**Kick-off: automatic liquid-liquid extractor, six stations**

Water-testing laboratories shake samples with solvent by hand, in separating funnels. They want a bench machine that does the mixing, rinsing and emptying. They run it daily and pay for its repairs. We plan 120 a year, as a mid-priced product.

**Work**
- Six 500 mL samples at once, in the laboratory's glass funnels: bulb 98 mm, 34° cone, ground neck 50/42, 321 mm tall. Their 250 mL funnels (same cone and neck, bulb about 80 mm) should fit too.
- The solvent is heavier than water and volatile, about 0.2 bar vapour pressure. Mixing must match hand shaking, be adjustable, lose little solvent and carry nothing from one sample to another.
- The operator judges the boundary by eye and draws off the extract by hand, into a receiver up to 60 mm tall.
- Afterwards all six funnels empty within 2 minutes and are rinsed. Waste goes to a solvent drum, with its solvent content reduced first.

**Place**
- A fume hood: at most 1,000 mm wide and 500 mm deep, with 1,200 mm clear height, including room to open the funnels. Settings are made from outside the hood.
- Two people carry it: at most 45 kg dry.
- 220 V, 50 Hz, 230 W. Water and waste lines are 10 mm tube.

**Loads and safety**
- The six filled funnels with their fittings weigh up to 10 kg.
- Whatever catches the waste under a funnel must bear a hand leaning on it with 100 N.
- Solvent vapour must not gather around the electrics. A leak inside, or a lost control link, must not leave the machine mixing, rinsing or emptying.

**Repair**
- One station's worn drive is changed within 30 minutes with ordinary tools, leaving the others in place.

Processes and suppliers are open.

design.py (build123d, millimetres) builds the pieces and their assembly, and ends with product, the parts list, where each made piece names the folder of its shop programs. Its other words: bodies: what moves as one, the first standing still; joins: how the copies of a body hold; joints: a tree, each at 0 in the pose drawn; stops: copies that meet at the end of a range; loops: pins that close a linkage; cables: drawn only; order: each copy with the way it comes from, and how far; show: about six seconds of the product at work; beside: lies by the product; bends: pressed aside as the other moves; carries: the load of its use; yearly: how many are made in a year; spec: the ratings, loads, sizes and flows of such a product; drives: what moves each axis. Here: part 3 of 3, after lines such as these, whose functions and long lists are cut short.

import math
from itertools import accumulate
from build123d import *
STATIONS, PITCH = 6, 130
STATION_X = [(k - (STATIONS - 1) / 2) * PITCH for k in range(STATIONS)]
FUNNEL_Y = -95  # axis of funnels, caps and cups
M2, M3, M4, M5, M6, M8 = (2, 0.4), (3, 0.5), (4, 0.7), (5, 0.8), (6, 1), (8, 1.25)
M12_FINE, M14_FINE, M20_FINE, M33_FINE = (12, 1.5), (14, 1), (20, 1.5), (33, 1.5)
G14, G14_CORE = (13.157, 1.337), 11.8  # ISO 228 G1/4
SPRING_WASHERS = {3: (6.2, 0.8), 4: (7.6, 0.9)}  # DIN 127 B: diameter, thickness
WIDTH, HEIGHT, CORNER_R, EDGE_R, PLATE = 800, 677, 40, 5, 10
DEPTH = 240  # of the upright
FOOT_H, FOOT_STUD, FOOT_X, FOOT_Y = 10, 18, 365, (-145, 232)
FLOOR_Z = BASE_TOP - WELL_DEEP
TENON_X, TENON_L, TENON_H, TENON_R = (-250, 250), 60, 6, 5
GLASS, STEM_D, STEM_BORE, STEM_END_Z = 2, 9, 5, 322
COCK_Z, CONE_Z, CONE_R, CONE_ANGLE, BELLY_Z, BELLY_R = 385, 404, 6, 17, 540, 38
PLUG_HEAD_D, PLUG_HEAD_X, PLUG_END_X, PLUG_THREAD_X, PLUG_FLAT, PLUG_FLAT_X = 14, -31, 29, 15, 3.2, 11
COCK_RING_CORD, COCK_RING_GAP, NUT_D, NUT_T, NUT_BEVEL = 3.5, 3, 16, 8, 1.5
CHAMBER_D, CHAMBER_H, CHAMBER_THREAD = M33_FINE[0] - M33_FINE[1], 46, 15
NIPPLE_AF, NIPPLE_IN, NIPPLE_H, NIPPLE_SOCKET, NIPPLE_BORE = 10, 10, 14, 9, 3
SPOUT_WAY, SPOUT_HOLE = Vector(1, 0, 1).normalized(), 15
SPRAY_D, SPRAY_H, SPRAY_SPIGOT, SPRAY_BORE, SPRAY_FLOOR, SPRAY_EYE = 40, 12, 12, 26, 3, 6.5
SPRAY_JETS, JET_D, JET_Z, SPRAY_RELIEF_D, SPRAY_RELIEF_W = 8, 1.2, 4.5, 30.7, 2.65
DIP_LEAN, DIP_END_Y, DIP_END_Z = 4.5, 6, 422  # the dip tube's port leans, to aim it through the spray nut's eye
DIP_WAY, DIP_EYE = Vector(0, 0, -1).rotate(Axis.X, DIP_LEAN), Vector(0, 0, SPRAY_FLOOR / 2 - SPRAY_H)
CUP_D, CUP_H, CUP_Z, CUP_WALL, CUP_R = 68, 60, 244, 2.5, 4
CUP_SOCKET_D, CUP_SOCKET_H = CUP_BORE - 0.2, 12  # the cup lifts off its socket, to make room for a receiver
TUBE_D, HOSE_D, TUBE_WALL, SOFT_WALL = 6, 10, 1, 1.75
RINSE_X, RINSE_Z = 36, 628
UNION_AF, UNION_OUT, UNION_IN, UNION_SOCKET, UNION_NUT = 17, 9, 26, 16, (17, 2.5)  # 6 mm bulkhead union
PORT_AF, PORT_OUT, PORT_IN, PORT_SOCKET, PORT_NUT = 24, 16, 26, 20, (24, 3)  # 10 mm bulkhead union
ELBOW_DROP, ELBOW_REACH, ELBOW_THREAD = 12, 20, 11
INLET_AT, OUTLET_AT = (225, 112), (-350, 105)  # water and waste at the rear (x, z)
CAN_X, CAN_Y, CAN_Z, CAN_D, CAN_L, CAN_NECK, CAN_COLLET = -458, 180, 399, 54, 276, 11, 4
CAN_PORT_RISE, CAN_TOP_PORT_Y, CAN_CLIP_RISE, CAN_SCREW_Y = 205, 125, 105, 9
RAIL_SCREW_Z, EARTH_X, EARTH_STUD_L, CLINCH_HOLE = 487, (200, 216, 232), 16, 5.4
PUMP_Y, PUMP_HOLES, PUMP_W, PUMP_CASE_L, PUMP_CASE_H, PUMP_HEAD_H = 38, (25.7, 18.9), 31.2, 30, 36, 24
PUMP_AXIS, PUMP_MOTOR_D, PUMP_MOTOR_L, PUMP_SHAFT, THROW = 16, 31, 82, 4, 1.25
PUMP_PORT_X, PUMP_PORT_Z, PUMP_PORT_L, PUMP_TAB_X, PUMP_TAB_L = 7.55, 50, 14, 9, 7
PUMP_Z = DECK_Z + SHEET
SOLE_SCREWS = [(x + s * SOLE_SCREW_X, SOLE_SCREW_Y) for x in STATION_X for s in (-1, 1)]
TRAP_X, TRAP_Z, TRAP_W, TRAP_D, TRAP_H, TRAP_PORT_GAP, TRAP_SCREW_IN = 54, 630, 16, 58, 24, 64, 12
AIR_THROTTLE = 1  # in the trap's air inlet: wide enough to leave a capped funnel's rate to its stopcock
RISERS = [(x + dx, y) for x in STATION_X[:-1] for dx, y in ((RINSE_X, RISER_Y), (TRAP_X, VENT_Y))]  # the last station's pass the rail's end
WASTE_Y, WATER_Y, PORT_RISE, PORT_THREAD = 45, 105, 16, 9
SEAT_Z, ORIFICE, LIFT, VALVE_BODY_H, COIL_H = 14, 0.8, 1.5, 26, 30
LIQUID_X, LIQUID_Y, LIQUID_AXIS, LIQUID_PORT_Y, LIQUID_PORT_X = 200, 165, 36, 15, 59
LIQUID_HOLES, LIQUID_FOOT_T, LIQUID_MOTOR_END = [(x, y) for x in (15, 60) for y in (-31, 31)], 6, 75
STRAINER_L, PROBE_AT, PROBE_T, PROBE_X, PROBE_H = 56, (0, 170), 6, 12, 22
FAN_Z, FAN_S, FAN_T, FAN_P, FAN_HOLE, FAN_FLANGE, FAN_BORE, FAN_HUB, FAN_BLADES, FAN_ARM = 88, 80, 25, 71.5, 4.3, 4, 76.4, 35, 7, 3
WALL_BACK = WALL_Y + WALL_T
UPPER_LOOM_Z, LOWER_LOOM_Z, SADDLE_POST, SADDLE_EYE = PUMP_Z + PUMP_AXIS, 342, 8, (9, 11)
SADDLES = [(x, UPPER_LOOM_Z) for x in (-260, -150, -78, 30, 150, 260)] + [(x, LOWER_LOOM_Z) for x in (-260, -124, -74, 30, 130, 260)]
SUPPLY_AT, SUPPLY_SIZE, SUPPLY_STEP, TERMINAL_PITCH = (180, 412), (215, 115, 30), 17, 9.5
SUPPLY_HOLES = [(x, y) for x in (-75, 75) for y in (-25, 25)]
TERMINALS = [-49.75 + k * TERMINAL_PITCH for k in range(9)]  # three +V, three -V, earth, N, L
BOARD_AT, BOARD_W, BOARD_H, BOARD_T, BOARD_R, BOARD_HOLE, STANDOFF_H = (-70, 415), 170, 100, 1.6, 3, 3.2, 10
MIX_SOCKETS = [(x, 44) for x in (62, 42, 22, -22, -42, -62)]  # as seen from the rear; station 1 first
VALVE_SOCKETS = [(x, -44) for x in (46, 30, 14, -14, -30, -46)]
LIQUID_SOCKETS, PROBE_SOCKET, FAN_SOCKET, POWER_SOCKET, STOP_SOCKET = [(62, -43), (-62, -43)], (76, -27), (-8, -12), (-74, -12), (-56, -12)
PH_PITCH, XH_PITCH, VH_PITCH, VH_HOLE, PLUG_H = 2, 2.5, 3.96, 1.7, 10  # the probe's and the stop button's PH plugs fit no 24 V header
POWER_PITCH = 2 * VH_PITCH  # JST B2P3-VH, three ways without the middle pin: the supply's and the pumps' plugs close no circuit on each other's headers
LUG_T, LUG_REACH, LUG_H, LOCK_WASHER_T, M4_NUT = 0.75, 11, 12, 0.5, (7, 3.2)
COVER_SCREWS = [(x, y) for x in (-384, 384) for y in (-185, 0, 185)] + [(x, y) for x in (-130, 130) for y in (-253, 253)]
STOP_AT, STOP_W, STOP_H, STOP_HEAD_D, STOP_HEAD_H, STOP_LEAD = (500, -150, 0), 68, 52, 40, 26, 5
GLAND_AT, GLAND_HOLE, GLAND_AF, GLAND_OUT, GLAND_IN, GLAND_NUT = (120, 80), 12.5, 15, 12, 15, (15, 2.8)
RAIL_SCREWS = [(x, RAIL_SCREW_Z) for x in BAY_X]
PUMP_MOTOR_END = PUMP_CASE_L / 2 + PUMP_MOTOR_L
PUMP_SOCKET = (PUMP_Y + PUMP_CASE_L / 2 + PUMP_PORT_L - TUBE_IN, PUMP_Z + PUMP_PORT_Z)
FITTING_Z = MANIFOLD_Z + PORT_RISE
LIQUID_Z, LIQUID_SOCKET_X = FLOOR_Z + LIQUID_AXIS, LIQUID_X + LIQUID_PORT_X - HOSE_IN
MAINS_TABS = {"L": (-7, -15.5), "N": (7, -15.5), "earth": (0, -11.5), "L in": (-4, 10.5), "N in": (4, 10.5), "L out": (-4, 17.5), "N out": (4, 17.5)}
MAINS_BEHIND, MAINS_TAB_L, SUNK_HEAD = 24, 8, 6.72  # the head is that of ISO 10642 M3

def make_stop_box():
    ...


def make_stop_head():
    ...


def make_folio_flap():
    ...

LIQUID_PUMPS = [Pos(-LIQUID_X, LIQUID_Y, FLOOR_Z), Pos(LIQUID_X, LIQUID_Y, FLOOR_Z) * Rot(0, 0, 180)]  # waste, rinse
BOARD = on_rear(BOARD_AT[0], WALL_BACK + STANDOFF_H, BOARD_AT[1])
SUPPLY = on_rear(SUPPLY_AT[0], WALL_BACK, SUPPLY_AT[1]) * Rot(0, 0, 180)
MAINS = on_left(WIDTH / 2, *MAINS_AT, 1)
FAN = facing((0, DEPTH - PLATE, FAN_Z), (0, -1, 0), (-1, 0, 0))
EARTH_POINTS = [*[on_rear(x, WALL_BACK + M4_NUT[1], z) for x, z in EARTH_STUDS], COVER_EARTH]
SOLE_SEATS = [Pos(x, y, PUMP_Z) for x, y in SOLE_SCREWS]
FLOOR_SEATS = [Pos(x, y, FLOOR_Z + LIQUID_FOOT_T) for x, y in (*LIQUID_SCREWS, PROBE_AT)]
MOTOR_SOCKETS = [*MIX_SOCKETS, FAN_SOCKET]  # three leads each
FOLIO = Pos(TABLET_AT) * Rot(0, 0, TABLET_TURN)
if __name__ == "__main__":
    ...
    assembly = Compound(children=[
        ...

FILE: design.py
        FOLIO * make_folio_flap(),  # Folio flap-1
        Pos(STOP_AT) * make_stop_box(),  # Stop box-1
        Pos(STOP_AT) * Pos(0, 0, STOP_H) * make_stop_head(),  # Stop head-1
    ])


def copies(name, count=STATIONS, first=1):
    return [f"{name}-{k}" for k in range(first, first + count)]


def made(folder, material, finish="white plastic", **more):
    return {"folder": folder, "material": material, "finish": finish, **more}


def bought(name, material, finish, grams=None, **more):
    return {"bought": name, "material": material, "finish": finish, **({"grams": grams} if grams else {}), **more}


def male(thread, start, end):
    return {"male": True, "d": thread[0], "pitch": thread[1], "from": list(start), "to": list(end)}


def female(thread, start, end):
    return {**male(thread, start, end), "male": False}


def stud(thread, length):
    return [male(thread, (0, 0, 0), (0, 0, -length))]


def tubing(d, name=None, material="PTFE"):
    return bought(name or f"PTFE tube {d} x {d - 2 * TUBE_WALL}", material, "#f1f1f4 plastic", flexible=True, tube=d)


SHELL = "#e4eaec plastic"
MIXING_PUMP = "diaphragm gas and liquid pump 24 V DC 12 W, 4 L/min of gas, brushless motor with its driver and PWM input, PTFE wetted, ball bearing on the eccentric"
LIQUID_PUMP = "self-priming diaphragm liquid pump 24 V DC 48 W, 5 L/min, 3 bar with bypass, brushless motor with its driver, PTFE wetted"
VALVE = "solenoid valve 2/2, shut at rest, 24 V DC 5 W, orifice 0.8, R1/4 to 6 mm tube"
PURGE_FAN = "axial fan 80 x 80 x 25, 24 V, 64 m3/h, brushless motor 2.4 W with speed signal"
CARBON = "in-line activated carbon filter 10 inch, 10 mm push-in ports"
INLET = "IEC appliance inlet with switch and fuse, C14, 10 A, screwed"
SUPPLY_UNIT = "enclosed power supply 24 V 200 W, 8.8 A, 215 x 115 x 30"
TABLET_UNIT = "wireless tablet 8 inch in its folding cover"
STOP_UNIT = "latching stop button in a box 68 x 68, contact opens when pressed, 2.5 m lead"
PIECES = {
    **{name: made(name.lower().replace(" ", "_"), "PP", SHELL) for name in ("Base", "Front panel", "Hood", "Rear frame", "Wall strip", "Shelf", "Gusset", "End gusset", "Canister ledge", "Splash wall", "Pump guard")},
    **{name: made(name.lower().replace(" ", "_"), "PP") for name in ("Seat ring", "Cup", "Cup socket", "Manifold")},
    "Handle": made("handle", "PTFE"),
    "Stopper": made("stopper", "PTFE", threads=[female(M33_FINE, (0, 0, 0), (0, 0, CHAMBER_THREAD))]),
    "Plug": made("plug", "PTFE", threads=[male(M8, (0, 0, PLUG_END_X), (0, 0, PLUG_THREAD_X))]),
    "Plug washer": made("plug_washer", "PTFE"),
    "Plug nut": made("plug_nut", "PTFE", threads=[female(M8, (0, 0, 0), (0, 0, NUT_T))]),
    "Spray nut": made("spray_nut", "PTFE", threads=[male(M33_FINE, (0, 0, SPRAY_H + SPRAY_SPIGOT), (0, 0, SPRAY_H + SPRAY_RELIEF_W))]),
    "Cup bracket": made("cup_bracket", "stainless steel 304", "stainless steel"),
    **{name: made(name.lower().replace(" ", "_"), "galvanised steel DX51D", "zinc steel") for name in ("Pump rail", "Pump sole")},
    "Rear cover": made("rear_cover", "aluminium 5052-H32", "#e4eaec paint"),
    "Nameplate": made("nameplate", "aluminium 5052-H32", "#8d989c anodised aluminium"),
    "Badge": made("badge", "acrylic", "#35c23a plastic"),
    "Control board": made("control_board", "FR4", "green"),
    "Funnel": bought("pear-shaped separating funnel 500 mL, borosilicate glass, neck 50/42", "glass", "clear"),
    "Plug O-ring": {"bought": "ORING 8x3.5", "material": "rubber FKM", "finish": "black rubber"},
    "Cup O-ring": {"bought": "ORING 21x2", "material": "rubber FKM", "finish": "black rubber"},
    "Neck O-ring": {"bought": "ORING 42x2.5", "material": "rubber FKM", "finish": "white rubber"},
    "Sieve": bought("rimmed filter disc 62 mm, stainless wire mesh 0.25", "stainless steel 316", "stainless steel", 4),
    **{name: bought("PVDF push-on fitting with cap nut, M6 to 6 x 4 tube, hexagon 10", "PVDF", "white plastic", 2, threads=stud(M6, NIPPLE_IN)) for name in ("Nipple", "Spout", "Dip nipple")},
    **{name: tubing(TUBE_D) for name in ("Dip tube", "Feed arch", "Return arch", "Rinse loop", "End loop", "Feed tube", "Return tube", "Suction tube", "Vent tube", "Rinse tube")},
    **{name: tubing(HOSE_D, "soft PU tube 10 x 6.5, bends to R27", "TPU") for name in ("Inlet hose", "Water hose")},
    # the convolutions aren't drawn
    **{name: tubing(HOSE_D, "convoluted PTFE hose with plain ends 10 x 8, bends to R15") for name in ("Drain hose", "Waste hose", "Riser hose", "Outlet hose", "Lower canister hose", "Upper canister hose")},
    **{name: bought("PVDF push-in bulkhead union M14 x 1, 6 mm tube", "PVDF", "white plastic", 8, threads=stud(M14_FINE, UNION_IN)) for name in ("Gas union", "Rinse union")},
    "Hose union": bought("PVDF push-in bulkhead union M20 x 1.5, 10 mm tube", "PVDF", "white plastic", 22, threads=stud(M20_FINE, PORT_IN)),
    **{name: bought("thin panel nut M14x1, hexagon 17, 2.5 thick, brass", "brass", "nickel", threads=[female(M14_FINE, (0, 0, 0), (0, 0, UNION_NUT[1]))]) for name in ("Gas union nut", "Rinse union nut")},
    "Hose union nut": bought("thin panel nut M20x1.5, hexagon 24, 3 thick, brass", "brass", "nickel", threads=[female(M20_FINE, (0, 0, 0), (0, 0, PORT_NUT[1]))]),
    # every thread that holds back gas or liquid is wound with PTFE tape, which isn't drawn
    **{name: bought(f"PVDF push-in elbow {thread}, 10 mm tube, swivelling", "PVDF", "white plastic", 8, threads=stud(G14, ELBOW_THREAD)) for name, thread in (("Cup elbow", "G1/4"), ("Manifold elbow", "R1/4"))},
    "Tee": bought("PVDF push-in run tee R1/4, 10 and 6 mm tube, swivelling", "PVDF", "white plastic", 10, threads=stud(G14, PORT_THREAD + 1)),
    "End plug": bought("PVDF screw plug R1/4", "PVDF", "white plastic", 4, threads=stud(G14, ELBOW_THREAD)),
    "Drain grommet": bought("thick-panel rubber grommet for a 14 mm hole, 14 x 10, 10 mm panel", "rubber", "black rubber", flexible=True),
    "Rail grommet": bought("rubber grommet for a 10 mm hole, 10 x 7, 1.5 mm panel", "rubber", "black rubber", 0.7, flexible=True),
    "Lead grommet": bought("thick-panel rubber grommet for a 10 mm hole, 10 x 7, 5 mm panel", "rubber", "black rubber", flexible=True),
    "Canister": bought(CARBON, "PP", "white plastic", 130),
    "Carbon charge": bought(CARBON, "activated carbon", "black", 240),
    "Collet": bought(CARBON, "acetal (POM)", "#14467a plastic", 1),
    "Canister clip": bought("filter clip 2 inch with foot, two M4", "PP", "white plastic", 16,
                            threads=[female(M4, (-WIDTH / 2 - CAN_X, s * CAN_SCREW_Y, 0), (-WIDTH / 2 - CAN_X - 12, s * CAN_SCREW_Y, 0)) for s in (-1, 1)]),
    "Pump crankcase": bought(MIXING_PUMP, "PPS", "black plastic", 40, threads=[female(M3, (i * PUMP_HOLES[0] / 2, j * PUMP_HOLES[1] / 2, 0), (i * PUMP_HOLES[0] / 2, j * PUMP_HOLES[1] / 2, 5.6)) for i in (-1, 1) for j in (-1, 1)]),
    "Pump motor": bought(MIXING_PUMP, "steel", "zinc steel", 230),
    "Pump rotor": bought(MIXING_PUMP, "steel", "copper", 105),
    "Pump rod": bought(MIXING_PUMP, "aluminium", "aluminium", 9),
    "Pump diaphragm": bought(MIXING_PUMP, "rubber FKM", "black rubber", 1),  # faced with PTFE
    "Pump head": bought(MIXING_PUMP, "PPS", "#cdbf9c plastic", 45),
    "Droplet trap": bought(f"PTFE self-draining droplet trap 55 mL with relief valve +25 mbar and air inlet valve -3 mbar, throttle {AIR_THROTTLE}, 6 mm tube", "PTFE", "white plastic", 103,
                           threads=[female(M4, (0, 0, 0), (0, TRAP_SCREW_IN, 0))]),
    "Valve body": bought(VALVE, "PP", "white plastic", 25, threads=stud(G14, PORT_THREAD + 1)),
    "Valve plunger": bought(VALVE, "stainless steel 430", "stainless steel", 13),
    "Valve coil": bought(VALVE, "PA6", "black plastic", 55),
    "Liquid pump": bought(LIQUID_PUMP, "PPS", "black plastic", 430),
    "Liquid pump rotor": bought(LIQUID_PUMP, "steel", "copper", 170),
    "Strainer": bought("in-line strainer 30 micron, 10 mm stem and push-in port", "PP", "#9fc4e0 plastic", 18),
    "Leak probe": bought("optical leak probe with PFA prism, 3.3 V, three leads", "PTFE", "black plastic", 8),
    "Fan frame": bought(PURGE_FAN, "PBT-GF30", "black plastic", 43.5),
    "Fan rotor": bought(PURGE_FAN, "PBT-GF30", "dark grey plastic", 30),
    "Pipe clip": bought("rubber-lined pipe clamp DIN 3016 form D, 30 x 15, hole 6.4, stainless", "stainless steel 304", "stainless steel", 21),
    "Foot": bought("rubber foot with stud 25 x 10, M6 x 18, 28 kg", "rubber", "black rubber", 12, threads=[male(M6, (0, 0, 0), (0, 0, FOOT_STUD))]),
    "Power supply": bought(SUPPLY_UNIT, "aluminium", "aluminium", 660, threads=[female(M4, (x, y, 0), (x, y, 4)) for x, y in SUPPLY_HOLES]),
    "Terminal cover": bought(SUPPLY_UNIT, "PC", "clear", 2.6),  # it hinges up for wiring; drawn shut and fixed
    "Mains inlet": bought(INLET, "PA6", "black plastic", 28),  # with a slow 5 x 20 fuse of 3.15 A in its drawer
    "Rocker": bought(INLET, "PC", "red plastic", 1.5),
    "Lead connector": bought("JST XH header and plug, 2 poles, 3 A", "PA6", "white plastic", 0.5),
    "Motor connector": bought("JST XH header and plug, 3 poles, 3 A", "PA6", "white plastic", 0.7),
    "Probe connector": bought("JST PH header and plug, 3 poles, 2 A", "PA6", "white plastic", 0.5),
    "Stop connector": bought("JST PH header and plug, 2 poles, 2 A", "PA6", "white plastic", 0.4),
    "Power connector": bought("JST VH header and plug, 2 poles, 10 A", "PA6", "white plastic", 1.2),
    "Supply connector": bought("JST VH header B2P3-VH and plug VHR-3N, 2 poles in 3 ways, 10 A", "PA6", "white plastic", 1.5),
    "Ring terminal": bought("crimp ring terminal M4, bent 90 degrees, 0.5-1.5 mm2", "copper, tinned", "tin", 0.6),
    "Wire saddle": bought("nylon wire saddle 9 x 11 on a post, tapped M3", "PA6", "white plastic", threads=[female(M3, (0, 0, 0), (0, 0, SADDLE_POST))]),
    "Standoff": bought("brass spacer M3 x 10, tapped through", "brass", "brass", 1.8, threads=[female(M3, (0, 0, 0), (0, 0, STANDOFF_H))]),
    "Tablet": bought(TABLET_UNIT, "ABS", "#45474b plastic", 380),
    "Screen": bought(TABLET_UNIT, "glass", "#f4f7f2 plastic", 40),
    "Folio back": bought(TABLET_UNIT, "leather", "#b3a27f leather", 90),
    "Folio flap": bought(TABLET_UNIT, "leather", "#26262a leather", 80),
    "Stop box": bought(STOP_UNIT, "PC", "yellow plastic", 110),
    "Stop head": bought(STOP_UNIT, "PA6", "red plastic", 25),
    "Stop gland": bought("cable gland M12 x 1.5 with long thread, 5 mm lead", "PA6", "black plastic", 4, threads=stud(M12_FINE, GLAND_IN)),
    "Gland nut": bought("thin panel nut M12x1.5, hexagon 15, 2.8 thick, brass", "brass", "nickel", threads=[female(M12_FINE, (0, 0, 0), (0, 0, GLAND_NUT[1]))]),
    "Clinch nut": {"bought": "CLINCH M4"},
    "Earth stud": {"bought": f"STUD M4x{EARTH_STUD_L}"},
    "Lock washer": bought("toothed lock washer DIN 6798 A 4.3", "spring steel", "zinc steel"),
    **{name: {"bought": "ISO4032 M4"} for name in ("Earth nut", "Stud nut")},
    "Fan nut": {"bought": "ISO10511 M4"},
    "Sole screw": {"bought": "ISO4762 M4x8", "material": "stainless steel 304", "finish": "stainless steel"},
    "Inlet screw": {"bought": "ISO10642 M3x12"},
    "Clip screw": {"bought": "ISO4017 M6x16", "material": "stainless steel 304", "finish": "stainless steel"},
    **{name: bought(f"spring lock washer M{d}, DIN 127 B, {d + 0.1} x {SPRING_WASHERS[d][0]} x {SPRING_WASHERS[d][1]}", "stainless spring steel 301", "stainless steel")
       for name, d in (("Pump washer", 3), ("Sole washer", 4), ("Floor washer", 4))},

    **{name: {"bought": f"ISO7045 {size}", "material": "stainless steel 304", "finish": "stainless steel"} for size, names in {
        "M2x6": ("Plate screw",), "M3x6": ("Pump screw", "Board screw"), "M3x10": ("Standoff screw",), "M3x12": ("Saddle screw",), "M4x8": ("Supply screw",), "M4x10": ("Cover screw", "Rail screw"),
        "M4x12": ("Bracket screw",), "M4x14": ("Wall screw",), "M4x16": ("Canister screw", "Floor screw"), "M4x20": ("Trap screw", "Fan screw"), "M5x25": ("Shelf screw",)}.items() for name in names},
}


def pairs(first, second, how, count=STATIONS):
    return [[a, b, how] for a, b in zip(copies(first, count), copies(second, count))]


NUMBERS = range(1, STATIONS + 1)
CLINCH_NUTS = copies("Clinch nut", len(RAIL_SCREWS + SOLE_SCREWS))
CONNECTORS = [*copies("Lead connector", len(VALVE_SOCKETS)), *copies("Motor connector", len(MOTOR_SOCKETS)), *copies("Power connector", len(LIQUID_SOCKETS)),
              "Supply connector-1", "Probe connector-1", "Stop connector-1"]
JOINS = [
    # hot-gas welds with PP rod; for tacking, the tenoned plates place the hood, pins in its screw holes the shelf, and the splash wall its two strips
    *[[name, "Base-1", "weld"] for name in ("Front panel-1", "Hood-1", "Rear frame-1")],
    *[[name, "Hood-1", "weld"] for name in ("Front panel-1", "Rear frame-1", "Canister ledge-1", *copies("Wall strip", 2))],
    *[[name, to, "weld"] for name in copies("Gusset", 5) + copies("End gusset", 2) for to in ("Front panel-1", "Shelf-1")],
    *[[name, "Shelf-1", "weld"] for name in ("Front panel-1", *copies("Seat ring"))],
    *pairs("Funnel", "Seat ring", "rests"), *pairs("Cup", "Cup bracket", "rests"), *pairs("Sieve", "Cup", "rests"), *pairs("Handle", "Plug", "press"),
    *pairs("Stopper", "Funnel", "press"),  # pushed in by hand and held by its O-ring; it is lifted off on its tubes to fill the funnel
    *[[name, "Pump rail-1", "press"] for name in (*CLINCH_NUTS, *copies("Earth stud", 3))], ["Earth stud-4", "Rear cover-1", "press"],
    *[[f"Pipe clip-{k + 1}", f"Manifold-{k // 2 + 1}", "clamp"] for k in range(4)], *[[name, "Canister-1", "clamp"] for name in copies("Canister clip", 2)],
    *[[name, "Control board-1", "solder"] for name in CONNECTORS],  # the header is soldered, its plug latches in
    ["Strainer-1", "Liquid pump-2", "press"],  # a push-in collet grips its stem
]
LOOPS = ["End loop-1", *copies("Rinse loop", 4), "End loop-2"]
TUBE_ENDS = {
    "Inlet hose-1": ("Hose union-3", "Strainer-1"), "Water hose-1": ("Liquid pump-2", "Manifold elbow-2"), "Waste hose-1": ("Manifold elbow-1", "Liquid pump-1"),
    "Riser hose-1": ("Liquid pump-1", "Hose union-2"), "Upper canister hose-1": ("Hose union-2", "Canister-1"), "Lower canister hose-1": ("Canister-1", "Hose union-1"),
    "Outlet hose-1": ("Hose union-1", "Hose union-4"),
    **{name: ends for k in NUMBERS for name, ends in {
        f"Feed tube-{k}": (f"Pump head-{k}", f"Gas union-{2 * k - 1}"), f"Feed arch-{k}": (f"Gas union-{2 * k - 1}", f"Nipple-{2 * k - 1}"), f"Dip tube-{k}": (f"Dip nipple-{k}",),
        f"Return arch-{k}": (f"Nipple-{2 * k}", f"Gas union-{2 * k}"), f"Return tube-{k}": (f"Gas union-{2 * k}", f"Droplet trap-{k}"),
        f"Suction tube-{k}": (f"Droplet trap-{k}", f"Pump head-{k}"), f"Vent tube-{k}": (f"Droplet trap-{k}", f"Tee-{k}"),
        f"Rinse tube-{k}": (f"Valve body-{k}", f"Rinse union-{k}"), LOOPS[k - 1]: (f"Rinse union-{k}", f"Spout-{k}"), f"Drain hose-{k}": (f"Cup elbow-{k}", f"Tee-{k}")}.items()},
}
JOINS += [[name, end, "press"] for name, ends in TUBE_ENDS.items() for end in ends]

BODIES = {"frame": ["Base-1"], "waste pump": ["Liquid pump rotor-1"], "rinse pump": ["Liquid pump rotor-2"], "purge fan": ["Fan rotor-1"], "mains switch": ["Rocker-1"]}
JOINTS = [{"name": "mains switch", "type": "hinge", "on": "frame", "moves": "mains switch", "at": list((MAINS * Pos(0, 14, 2)).position), "axis": [0, 0, 1], "range": [0, 18],
           "holds_by": ["Rocker-1", "Mains inlet-1"]},
          {"name": "purge fan", "type": "hinge", "on": "frame", "moves": "purge fan", "at": list(FAN.position), "axis": [0, 1, 0]}]
DRIVES = [{"joint": "purge fan", "by": ["Fan frame-1", "Fan rotor-1"], "rated": 0.002, "peak": 0.004, "speed": 18000}]
ROD_GUIDES, STOPS = [], []
for k, (name, place) in enumerate(zip(("waste pump", "rinse pump"), LIQUID_PUMPS), 1):
    JOINTS.append({"name": name, "type": "hinge", "on": "frame", "moves": name, "at": [place.position.X, LIQUID_Y, LIQUID_Z], "axis": [1, 0, 0]})
    DRIVES.append({"joint": name, "by": [f"Liquid pump-{k}", f"Liquid pump rotor-{k}"], "rated": 0.1, "peak": 0.35, "speed": 18000})
for k, x in zip(NUMBERS, STATION_X):
    cock, mixer, rod, valve = (f"{name} {k}" for name in ("stopcock", "mixing pump", "rod", "rinse valve"))
    BODIES |= {cock: [f"{name}-{k}" for name in ("Plug", "Handle", "Plug washer", "Plug O-ring", "Plug nut")], mixer: [f"Pump rotor-{k}"], rod: [f"Pump rod-{k}"], valve: [f"Valve plunger-{k}"]}
    JOINTS += [
        # open as drawn, shut a quarter turn on; it has no stop, and the O-ring's thrust holds it
        {"name": cock, "type": "hinge", "on": "frame", "moves": cock, "at": [x, FUNNEL_Y, COCK_Z], "axis": [1, 0, 0], "holds_by": [f"Plug washer-{k}", f"Funnel-{k}"]},
        {"name": mixer, "type": "hinge", "on": "frame", "moves": mixer, "at": [x, PUMP_Y, PUMP_Z + PUMP_AXIS], "axis": [0, 1, 0]},
        {"name": rod, "type": "hinge", "on": mixer, "moves": rod, "at": [x + THROW, PUMP_Y, PUMP_Z + PUMP_AXIS], "axis": [0, 1, 0]},
        # the valve's own spring shuts it
        {"name": valve, "type": "slide", "on": "frame", "moves": valve, "at": [x, WATER_Y, FITTING_Z + SEAT_Z], "axis": [0, 0, 1], "range": [0, LIFT]}]
    # the diaphragm guides the rod's top
    ROD_GUIDES.append({"between": ["frame", rod], "type": "slot", "at": [x, PUMP_Y, PUMP_Z + PUMP_CASE_H], "axis": [0, 1, 0], "along": [0, 0, 1]})
    STOPS += [{"joint": valve, "at": at, "between": [f"Valve plunger-{k}", f"Valve body-{k}"]} for at in (0, LIFT)]
    DRIVES += [{"joint": mixer, "by": [f"Pump motor-{k}", f"Pump rotor-{k}"], "rated": 0.028, "peak": 0.1, "speed": 18000},
               {"joint": valve, "by": [f"Valve coil-{k}", f"Valve plunger-{k}"], "rated": 6, "peak": 9, "speed": 50}]


def wire(d, colour, *corners):
    """A lead along straight runs, with round bends."""
    points, bend = [Vector(p) for p in corners], 4.5 * d
    through = []
    for k, (a, b) in enumerate(zip(points, points[1:])):
        way, room = (b - a).normalized(), min(bend, 0.48 * (b - a).length)
        through += [["frame", list(p), list(way)] for p in (a + way * (room if k else 0), b - way * (room if k < len(points) - 2 else 0))]
    return {"d": d, "finish": f"{colour} plastic", "through": through}


def spot(place, x, y, z):
    return (place * Pos(x, y, z)).position


def to_socket(socket, side, corners, pitch=XH_PITCH, d=1.4):
    """One lead of a load, from its place in the loom over the board's edge into its plug."""
    plug, (_, y, z) = spot(BOARD, socket[0] - side * pitch / 2, socket[1], BOARD_T + PLUG_H), corners[-1]
    return wire(d, {1: "red", 0: "yellow", -1: "black"}[side], *corners, (plug.X, y, z), (plug.X, OVER_PLUGS, z), (plug.X, OVER_PLUGS, plug.Z), plug)


def lane(k):
    return WALL_BACK + SADDLE_POST + 3 + 2.5 * k


def terminal(k, out=0):
    """A screw terminal of the supply, or a place that far out along its wire."""
    return spot(SUPPLY, (SUPPLY_SIZE[0] - SUPPLY_STEP) / 2 + 3.3 + out, TERMINALS[k], 18.5)


def tab(name, out=0):
    return spot(MAINS, *MAINS_TABS[name], -MAINS_BEHIND - MAINS_TAB_L - out)


def lug(k, out=0):
    return spot(EARTH_POINTS[k], 0, LUG_REACH, LUG_H + out)


# Rails: 220 V AC, 1.1 A, from the C14 inlet through its 3.15 A fuse and two-pole switch to the supply (0.75 mm2, on insulated push-on tabs).
# Earth (1.5 mm2) goes to its own stud on the pump rail; from two more studs one lead goes to the supply and one, with slack, to the rear cover.
# 24 V, 8.8 A, from the supply to J1 (1.5 mm2, the only three-way 10 A plug), fused at 7.5 A on the board; 3.3 V, 0.5 A, from the board's regulator for the radio controller and the leak probe (J16).
# The purge fan (J17, 0.1 A, resettable fuse) hangs on the fused rail and always runs. After a minute of purging, relay K1 passes 24 V to every other load;
# it drops out on a stop command, a failing speed signal from the fan, a watchdog reset or a leak. The stop button (J18) opens its coil's circuit.
# A link silent for 5 s stops mixing and rinsing; the waste pump runs on until its timer ends, because open stopcocks drain on.
# Each of these loads has a flyback diode and a low-side transistor; only the mixing pumps have theirs on the 24 V side, or current would return through their PWM leads. Mixing pumps J2 to J7: 0.5 A, PWM on a third lead, 0.75 A resettable fuse, 3 A plug, 0.34 mm2.
# Rinse valves J8 to J13: 0.2 A, 0.34 mm2. Waste pump J14 and rinse pump J15: 2 A, 7 A stalled, slow 3 A fuse, 10 A plug, 0.75 mm2.
# Motors start one after another. Mixing draws 5.3 A; rinsing, with two mixing pumps at a time flushing their loops, 6.5 A.
OVER_PLUGS, EARTH_GREEN = 205, "#9acd32"
CABLES = []
for side in (1, -1):
    upper, lower = UPPER_LOOM_Z + side * 0.8, LOWER_LOOM_Z + side * 0.8
    for x, mix, valve, k in zip(STATION_X, MIX_SOCKETS, VALVE_SOCKETS, (3, 2, 1, 1, 2, 3)):
        y = PUMP_Y + PUMP_MOTOR_END + PUMP_TAB_L
        CABLES.append(to_socket(mix, side, [(x + side * PUMP_TAB_X, y, UPPER_LOOM_Z), (x + side * PUMP_TAB_X, y + 4, UPPER_LOOM_Z), (x + side, y + 14, upper), (x + side, lane(k), upper)], 2 * XH_PITCH))
        if side > 0:  # the PWM lead
            high, low = UPPER_LOOM_Z + PUMP_TAB_X, UPPER_LOOM_Z + 2.4
            CABLES.append(to_socket(mix, 0, [(x, y, high), (x, y + 4, high), (x, y + 14, low), (x, lane(k), low)], 2 * XH_PITCH))
        start = Vector(x + side * 5.5, WATER_Y + 16 + PUMP_TAB_L, FITTING_Z + VALVE_BODY_H + COIL_H / 2)
        CABLES.append(to_socket(valve, side, [start, (start.X, start.Y + 10, start.Z), (x + side, lane(k), start.Z + 40), (x + side, lane(k), lower)]))
    for place, socket in zip(LIQUID_PUMPS, LIQUID_SOCKETS):
        start, bend = (spot(place, LIQUID_MOTOR_END + PUMP_TAB_L + out, side * PUMP_TAB_X, LIQUID_AXIS) for out in (0, 20))
        CABLES.append(to_socket(socket, side, [start, bend, (bend.X, bend.Y, 130), (bend.X + side, lane(0), 220), (bend.X + side, lane(0), LOWER_LOOM_Z + side)], VH_PITCH, 1.9))
    x, y = GLAND_AT[0] + side, lane((1 + side) / 2)
    CABLES.append(to_socket(STOP_SOCKET, side, [(x, DEPTH - GLAND_IN, GLAND_AT[1]), (x, 212, GLAND_AT[1]), (x, 212, 150), (x, y, 230), (x, y, LOWER_LOOM_Z + 3.3)], PH_PITCH))
    k, plug = 2 if side > 0 else 3, spot(BOARD, POWER_SOCKET[0] - side * POWER_PITCH / 2, POWER_SOCKET[1], BOARD_T + PLUG_H)
    y, turn = OVER_PLUGS + 6 - side * 2, terminal(k, 27)
    CABLES.append(wire(2.6, "red" if side > 0 else "black", terminal(k), turn, (turn.X, y, turn.Z), (100, y, turn.Z), (50, y, plug.Z), (plug.X, y, plug.Z), plug))
for side in (1, 0, -1):
    x, y = PROBE_AT[0] + PROBE_X + side * 2, lane(1 + side)
    CABLES.append(to_socket(PROBE_SOCKET, side, [(x, PROBE_AT[1], FLOOR_Z + PROBE_H), (x, PROBE_AT[1], 130), (x, y, 220), (x, y, LOWER_LOOM_Z - 3.3)], 2 * PH_PITCH))
    start = spot(FAN, side * 1.4, -FAN_S / 2, 0.7)
    CABLES.append(to_socket(FAN_SOCKET, side, [start, (start.X, start.Y, 155), (start.X - 25, y, 230), (start.X - 25, y, LOWER_LOOM_Z + 3.3)], 2 * XH_PITCH))
for pin, colour, k in (("L", "brown", 8), ("N", "blue", 7)):
    CABLES.append(wire(2, colour, tab(pin), tab(pin, 19), tab(f"{pin} in", 19), tab(f"{pin} in")))
    CABLES.append(wire(2, colour, tab(f"{pin} out"), tab(f"{pin} out", 24), terminal(k, 22), terminal(k)))
CABLES += [
    wire(STOP_LEAD, "black", (GLAND_AT[0], DEPTH - GLAND_IN, GLAND_AT[1]), (GLAND_AT[0], 275, GLAND_AT[1]), (430, 275, GLAND_AT[1]), (430, 275, 10), (430, STOP_AT[1], 10),
         (STOP_AT[0] - STOP_W / 2, STOP_AT[1], 10)),
    wire(2.4, EARTH_GREEN, tab("earth"), tab("earth", 34), (334, 216, 395), (334, 216, 470), lug(2, 32), lug(2)),
    wire(2.4, EARTH_GREEN, lug(1), lug(1, 38), (terminal(6, 32).X, lug(1, 38).Y, terminal(6).Z), terminal(6, 32), terminal(6)),
    wire(2.4, EARTH_GREEN, lug(0), lug(0, 40), (45, 220, 470), (45, 220, 200), (0, 205, 200), lug(3, 23), lug(3))]

ABOVE, BELOW, FRONT, REAR, LEFT, RIGHT = [0, 0, 1], [0, 0, -1], [0, -1, 0], [0, 1, 0], [-1, 0, 0], [1, 0, 0]


def put(names, way=None, travel=40):
    return {"put": names if isinstance(names, list) else [names], **({"from": way, "travel": travel} if way else {})}


def along(names, *moves):
    """Its way in, as straight moves from its place outward."""
    return {"put": names, "path": list(moves)}


def threaded(*names):
    """Tubes are led through by hand, and pushed home at both ends."""
    return {"put": [name for group in names for name in group], "in_place": "threaded"}


def unit(k, *names):
    return [f"{name}-{k}" for name in names]


ORDER = [
    # what stands on the floor is screwed down first, and each wall gets its fittings on the bench; then the housing is welded from outside
    put("Base-1"), put(copies("Foot", 4), BELOW),
    {"group": "waste manifold", "steps": [put("Manifold-1"), put(copies("Pipe clip", 1), LEFT, 140), put("Pipe clip-2", RIGHT, 140), put(copies("Tee"), ABOVE), put("Manifold elbow-1", LEFT), put("End plug-1", RIGHT)]},
    put("@waste manifold", ABOVE),
    {"group": "water manifold", "steps": [put("Manifold-2"), put("Pipe clip-3", LEFT, 140), put("Pipe clip-4", RIGHT, 140),
                                          *[put(unit(k, "Valve body", "Valve plunger", "Valve coil"), ABOVE) for k in NUMBERS], put("Manifold elbow-2", RIGHT), put("End plug-2", LEFT)]},
    put("@water manifold", ABOVE), put(copies("Clip screw", 4), ABOVE),
    *[put(unit(k, "Liquid pump", "Liquid pump rotor"), ABOVE) for k in (1, 2)], put("Leak probe-1", ABOVE),
    *[put(copies(name, len(FLOOR_SEATS)), ABOVE) for name in ("Floor washer", "Floor screw")], put("Strainer-1", RIGHT), threaded(unit(1, "Water hose", "Waste hose")),
    {"group": "front", "steps": [put("Front panel-1"), put(copies("Rinse union") + copies("Drain grommet"), FRONT), put(copies("Rinse union nut"), REAR),
                                 put(copies("Droplet trap"), REAR), put(copies("Trap screw"), FRONT)]},
    put("@front", ABOVE),
    {"group": "hood", "steps": [put("Hood-1"), put(copies("Wall strip", 2), REAR, 100), put("Canister ledge-1", LEFT), put(copies("Gas union", 12), ABOVE), put(copies("Gas union nut", 12), BELOW),
                                put(copies("Hose union", 2) + copies("Canister clip", 2), LEFT), put(copies("Hose union nut", 2) + copies("Canister screw", 4), RIGHT)]},
    put("@hood", REAR, 260),
    {"group": "rear", "steps": [put("Rear frame-1"), put([*copies("Hose union", 2, 3), "Stop gland-1"], REAR), put([*copies("Hose union nut", 2, 3), "Gland nut-1"], FRONT), put(unit(1, "Fan frame", "Fan rotor"), FRONT),
                                put(copies("Fan nut", 2), LEFT), put(copies("Fan nut", 2, 3), RIGHT), put(copies("Fan screw", 4), REAR)]},
    along(["@rear"], [0, 0, TENON_H + 1], [0, 80, 0]),
    put(copies("Gusset", 5) + copies("End gusset", 2), FRONT), put("Shelf-1", FRONT, 180), put(copies("Seat ring"), ABOVE),
    put(["Nameplate-1", "Badge-1"], FRONT), put(copies("Plate screw", 4), FRONT),
    *[{"group": f"mixer {k}", "steps": [put(f"Pump sole-{k}"), put(unit(k, "Pump crankcase", "Pump motor", "Pump rotor", "Pump rod", "Pump diaphragm", "Pump head"), ABOVE),
                                        *[put(copies(name, 4, 4 * k - 3), BELOW, 20) for name in ("Pump washer", "Pump screw")]]} for k in NUMBERS],
    {"group": "pump rail", "steps": [put("Pump rail-1"), put(CLINCH_NUTS[:len(RAIL_SCREWS)] + copies("Earth stud", 3), FRONT, 20), put(CLINCH_NUTS[len(RAIL_SCREWS):], BELOW, 20),
                                     put(copies("Rail grommet", len(RISERS)), ABOVE), *[put(f"@mixer {k}", ABOVE) for k in NUMBERS],
                                     *[put(copies(name, len(SOLE_SEATS)), ABOVE) for name in ("Sole washer", "Sole screw")]]},
    along(["@pump rail"], [0, 0, -200], [0, 260, 0]), put(copies("Shelf screw", 5), REAR),  # its ears pass under the wall strips
    put(copies("Cup bracket"), FRONT), put(copies("Bracket screw", 12), FRONT), put(copies("Cup socket"), ABOVE), put(copies("Cup elbow"), BELOW), put(copies("Cup O-ring"), ABOVE),
    threaded(*map(copies, ("Feed tube", "Return tube", "Suction tube", "Vent tube", "Rinse tube", "Drain hose")), unit(1, "Inlet hose", "Riser hose", "Outlet hose")),
    {"group": "board", "steps": [put("Control board-1"), put(CONNECTORS, REAR, 20)]},
    {"group": "electrics", "steps": [put("Splash wall-1"), put(copies("Lead grommet"), REAR), put(["Power supply-1", "Terminal cover-1"], REAR), put(copies("Supply screw", 4), FRONT),
                                     put(copies("Wire saddle", len(SADDLES)), REAR), put(copies("Saddle screw", len(SADDLES)), FRONT), put(copies("Standoff"), REAR),
                                     put(copies("Standoff screw"), FRONT), put("@board", REAR), put(copies("Board screw"), REAR)]},
    put("@electrics", REAR, 120), put(copies("Wall screw", 4) + copies("Rail screw", 5), REAR), *[put(copies(name, 3), REAR) for name in ("Stud nut", "Ring terminal", "Lock washer", "Earth nut")],
    put(["Mains inlet-1", "Rocker-1"], RIGHT, 50), put(copies("Inlet screw", 2), RIGHT),
    along(["Pump guard-1"], [0, 0, 7], [0, 48, 0], [0, 0, -36], [0, 100, 0]), put(copies("Wall screw", 4, 5), REAR),
    {"group": "cover", "steps": [put("Rear cover-1"), put("Earth stud-4", REAR), *[put(name, FRONT) for name in unit(4, "Ring terminal", "Lock washer", "Earth nut")]]},
    put("@cover", REAR), put(copies("Cover screw", len(COVER_SCREWS)), REAR),
    put(["Canister-1", "Carbon charge-1", *copies("Collet", 2)], ABOVE, 300),  # it may as well be snapped in from the side
    threaded(unit(1, "Lower canister hose", "Upper canister hose")),
]
for k in NUMBERS:
    ORDER += [
        {"group": f"plug {k}", "steps": [put(f"Plug-{k}"), put(f"Handle-{k}", ABOVE, 50)]},
        {"group": f"funnel {k}", "steps": [put(f"Funnel-{k}"), put(f"@plug {k}", LEFT, 60), *[put(name, RIGHT) for name in unit(k, "Plug washer", "Plug O-ring", "Plug nut")]]},
        put(f"@funnel {k}", ABOVE, 260),
        {"group": f"dip {k}", "steps": [put(f"Dip nipple-{k}"), put(f"Dip tube-{k}", list(DIP_WAY), 20)]},
        {"group": f"cap {k}", "steps": [put(f"Stopper-{k}"), put(f"Neck O-ring-{k}", BELOW), put(copies("Nipple", 2, 2 * k - 1), ABOVE), put(f"Spout-{k}", list(SPOUT_WAY), 20),
                                        put(f"@dip {k}", list(DIP_WAY), 80), along([f"Spray nut-{k}"], [0, 0, -SPRAY_SPIGOT], [0, DIP_END_Y, -60], [0, 0, -130])]},
        put(f"@cap {k}", ABOVE, 260),
        {"group": f"cup {k}", "steps": [put(f"Cup-{k}"), put(f"Sieve-{k}", ABOVE, 50)]},
        along([f"@cup {k}"], [0, 0, CUP_SOCKET_H + 2], [0, -CUP_D - 20, 0])]  # in use it comes off the same way: up off its socket, then out to the front under the stem
ORDER += [threaded(copies("Feed arch"), copies("Return arch"), LOOPS), put(unit(1, "Tablet", "Screen", "Folio back", "Folio flap"), ABOVE), put(unit(1, "Stop box", "Stop head"), ABOVE)]


# Gas: each pump drives 4 L/min down its dip tube and draws it back from the top of the cap's chamber; what spray comes along runs through trap and pump back into its own funnel.
# The trap's surge chamber takes up the pump's strokes, so that both of its valves stay shut and the loop stays closed.
# Its relief valve lets the solvent's first vapour out to the waste manifold, where the running waste pump takes it down through the drained carbon.
# Its other valve lets in air from the purged housing, through a throttle, while the funnel drains.
# Rinse: each valve's orifice passes 0.5 L/min at most, for 20 s at a time with a minute to drain, because an open stopcock takes less at a low level. The mixing pump draws some of it from the cap, and so flushes its loop.
# If a stopcock is left shut, the water leaves by the relief valve; the cap's O-ring and weight hold that pressure.
# Waste: the funnels drain with their caps on, in about a minute and a half, and more slowly than the pump empties the cups; the rinse starts after that.
def every(joint, value):
    return {f"{joint} {k}": value for k in NUMBERS}


product = {
    "name": "Automatic liquid-liquid extractor, six stations",
    "yearly": 120,
    "pieces": PIECES, "bodies": BODIES, "joins": JOINS, "joints": JOINTS, "loops": ROD_GUIDES, "stops": STOPS, "drives": DRIVES,
    "bends": [[f"Pump diaphragm-{k}", f"Pump rod-{k}"] for k in NUMBERS],
    "cables": CABLES, "order": ORDER,
    "beside": unit(1, "Tablet", "Screen", "Folio back", "Folio flap", "Stop box", "Stop head"),
    "carries": [{"on": copies("Seat ring"), "newtons": 100}],
    "show": [
        {"move": {"mains switch": 18, **every("stopcock", 90), "purge fan": 720}, "seconds": 1},  # shut the funnels for the samples
        {"move": {**every("mixing pump", 1440), "waste pump": 720, "purge fan": 2160}, "seconds": 1.8, "steady": True},  # mix
        {"move": {**{f"stopcock {k}": 0 for k in (1, 3, 5)}, "purge fan": 2700}, "seconds": 0.7},  # draw off the layers
        {"move": {**every("stopcock", 0), "purge fan": 3240}, "seconds": 0.7},
        {"move": every("rinse valve", LIFT), "seconds": 0.2},
        *[{"move": {f"mixing pump {k}": 1800, f"mixing pump {k + 3}": 1800, "rinse pump": 360 * k, "waste pump": 720 + 360 * k, "purge fan": 3240 + 360 * k}, "seconds": 0.5, "steady": True}
          for k in (1, 2, 3)],  # rinse, flush the loops and drain
        {"move": every("rinse valve", 0), "seconds": 0.2}],
    "spec": {
        "grams": 34000,  # dry, a guess
        "volts": 220, "watts": 230,
        "loads": [{"on": "Cup-1", "newtons": 100, "way": BELOW, "at": [STATION_X[0], FUNNEL_Y, CUP_Z + CUP_H]}],  # a hand leans on a cup
        "flows": [
            {"of": "water", "bar": 0.03, "in": [STATION_X[0], FUNNEL_Y + 15, BELLY_Z], "out": [STATION_X[0], FUNNEL_Y, STEM_END_Z + 3], "open": {"stopcock 1": 0}, "shut": {"stopcock 1": 90}, "bore": 2},
            {"of": "water", "bar": 3, "in": [INLET_AT[0], DEPTH + PORT_OUT - 2, INLET_AT[1]], "out": [STATION_X[-1] + RINSE_X, UNION_SOCKET - UNION_OUT + 2, RINSE_Z],
             "open": {"rinse valve 6": LIFT}, "shut": {"rinse valve 6": 0}, "bore": ORIFICE},
            {"of": "air", "bar": 0.1, "in": [STATION_X[0] - PUMP_PORT_X, PUMP_SOCKET[0] + 3, PUMP_SOCKET[1]], "out": [STATION_X[0], FUNNEL_Y + DIP_END_Y, DIP_END_Z + 3], "bore": 3},
            {"of": "water", "bar": 1, "in": [STATION_X[0], FUNNEL_Y, CUP_Z + CUP_H - 4], "out": [OUTLET_AT[0], DEPTH + PORT_OUT - 2, OUTLET_AT[1]], "bore": 3}]},
}
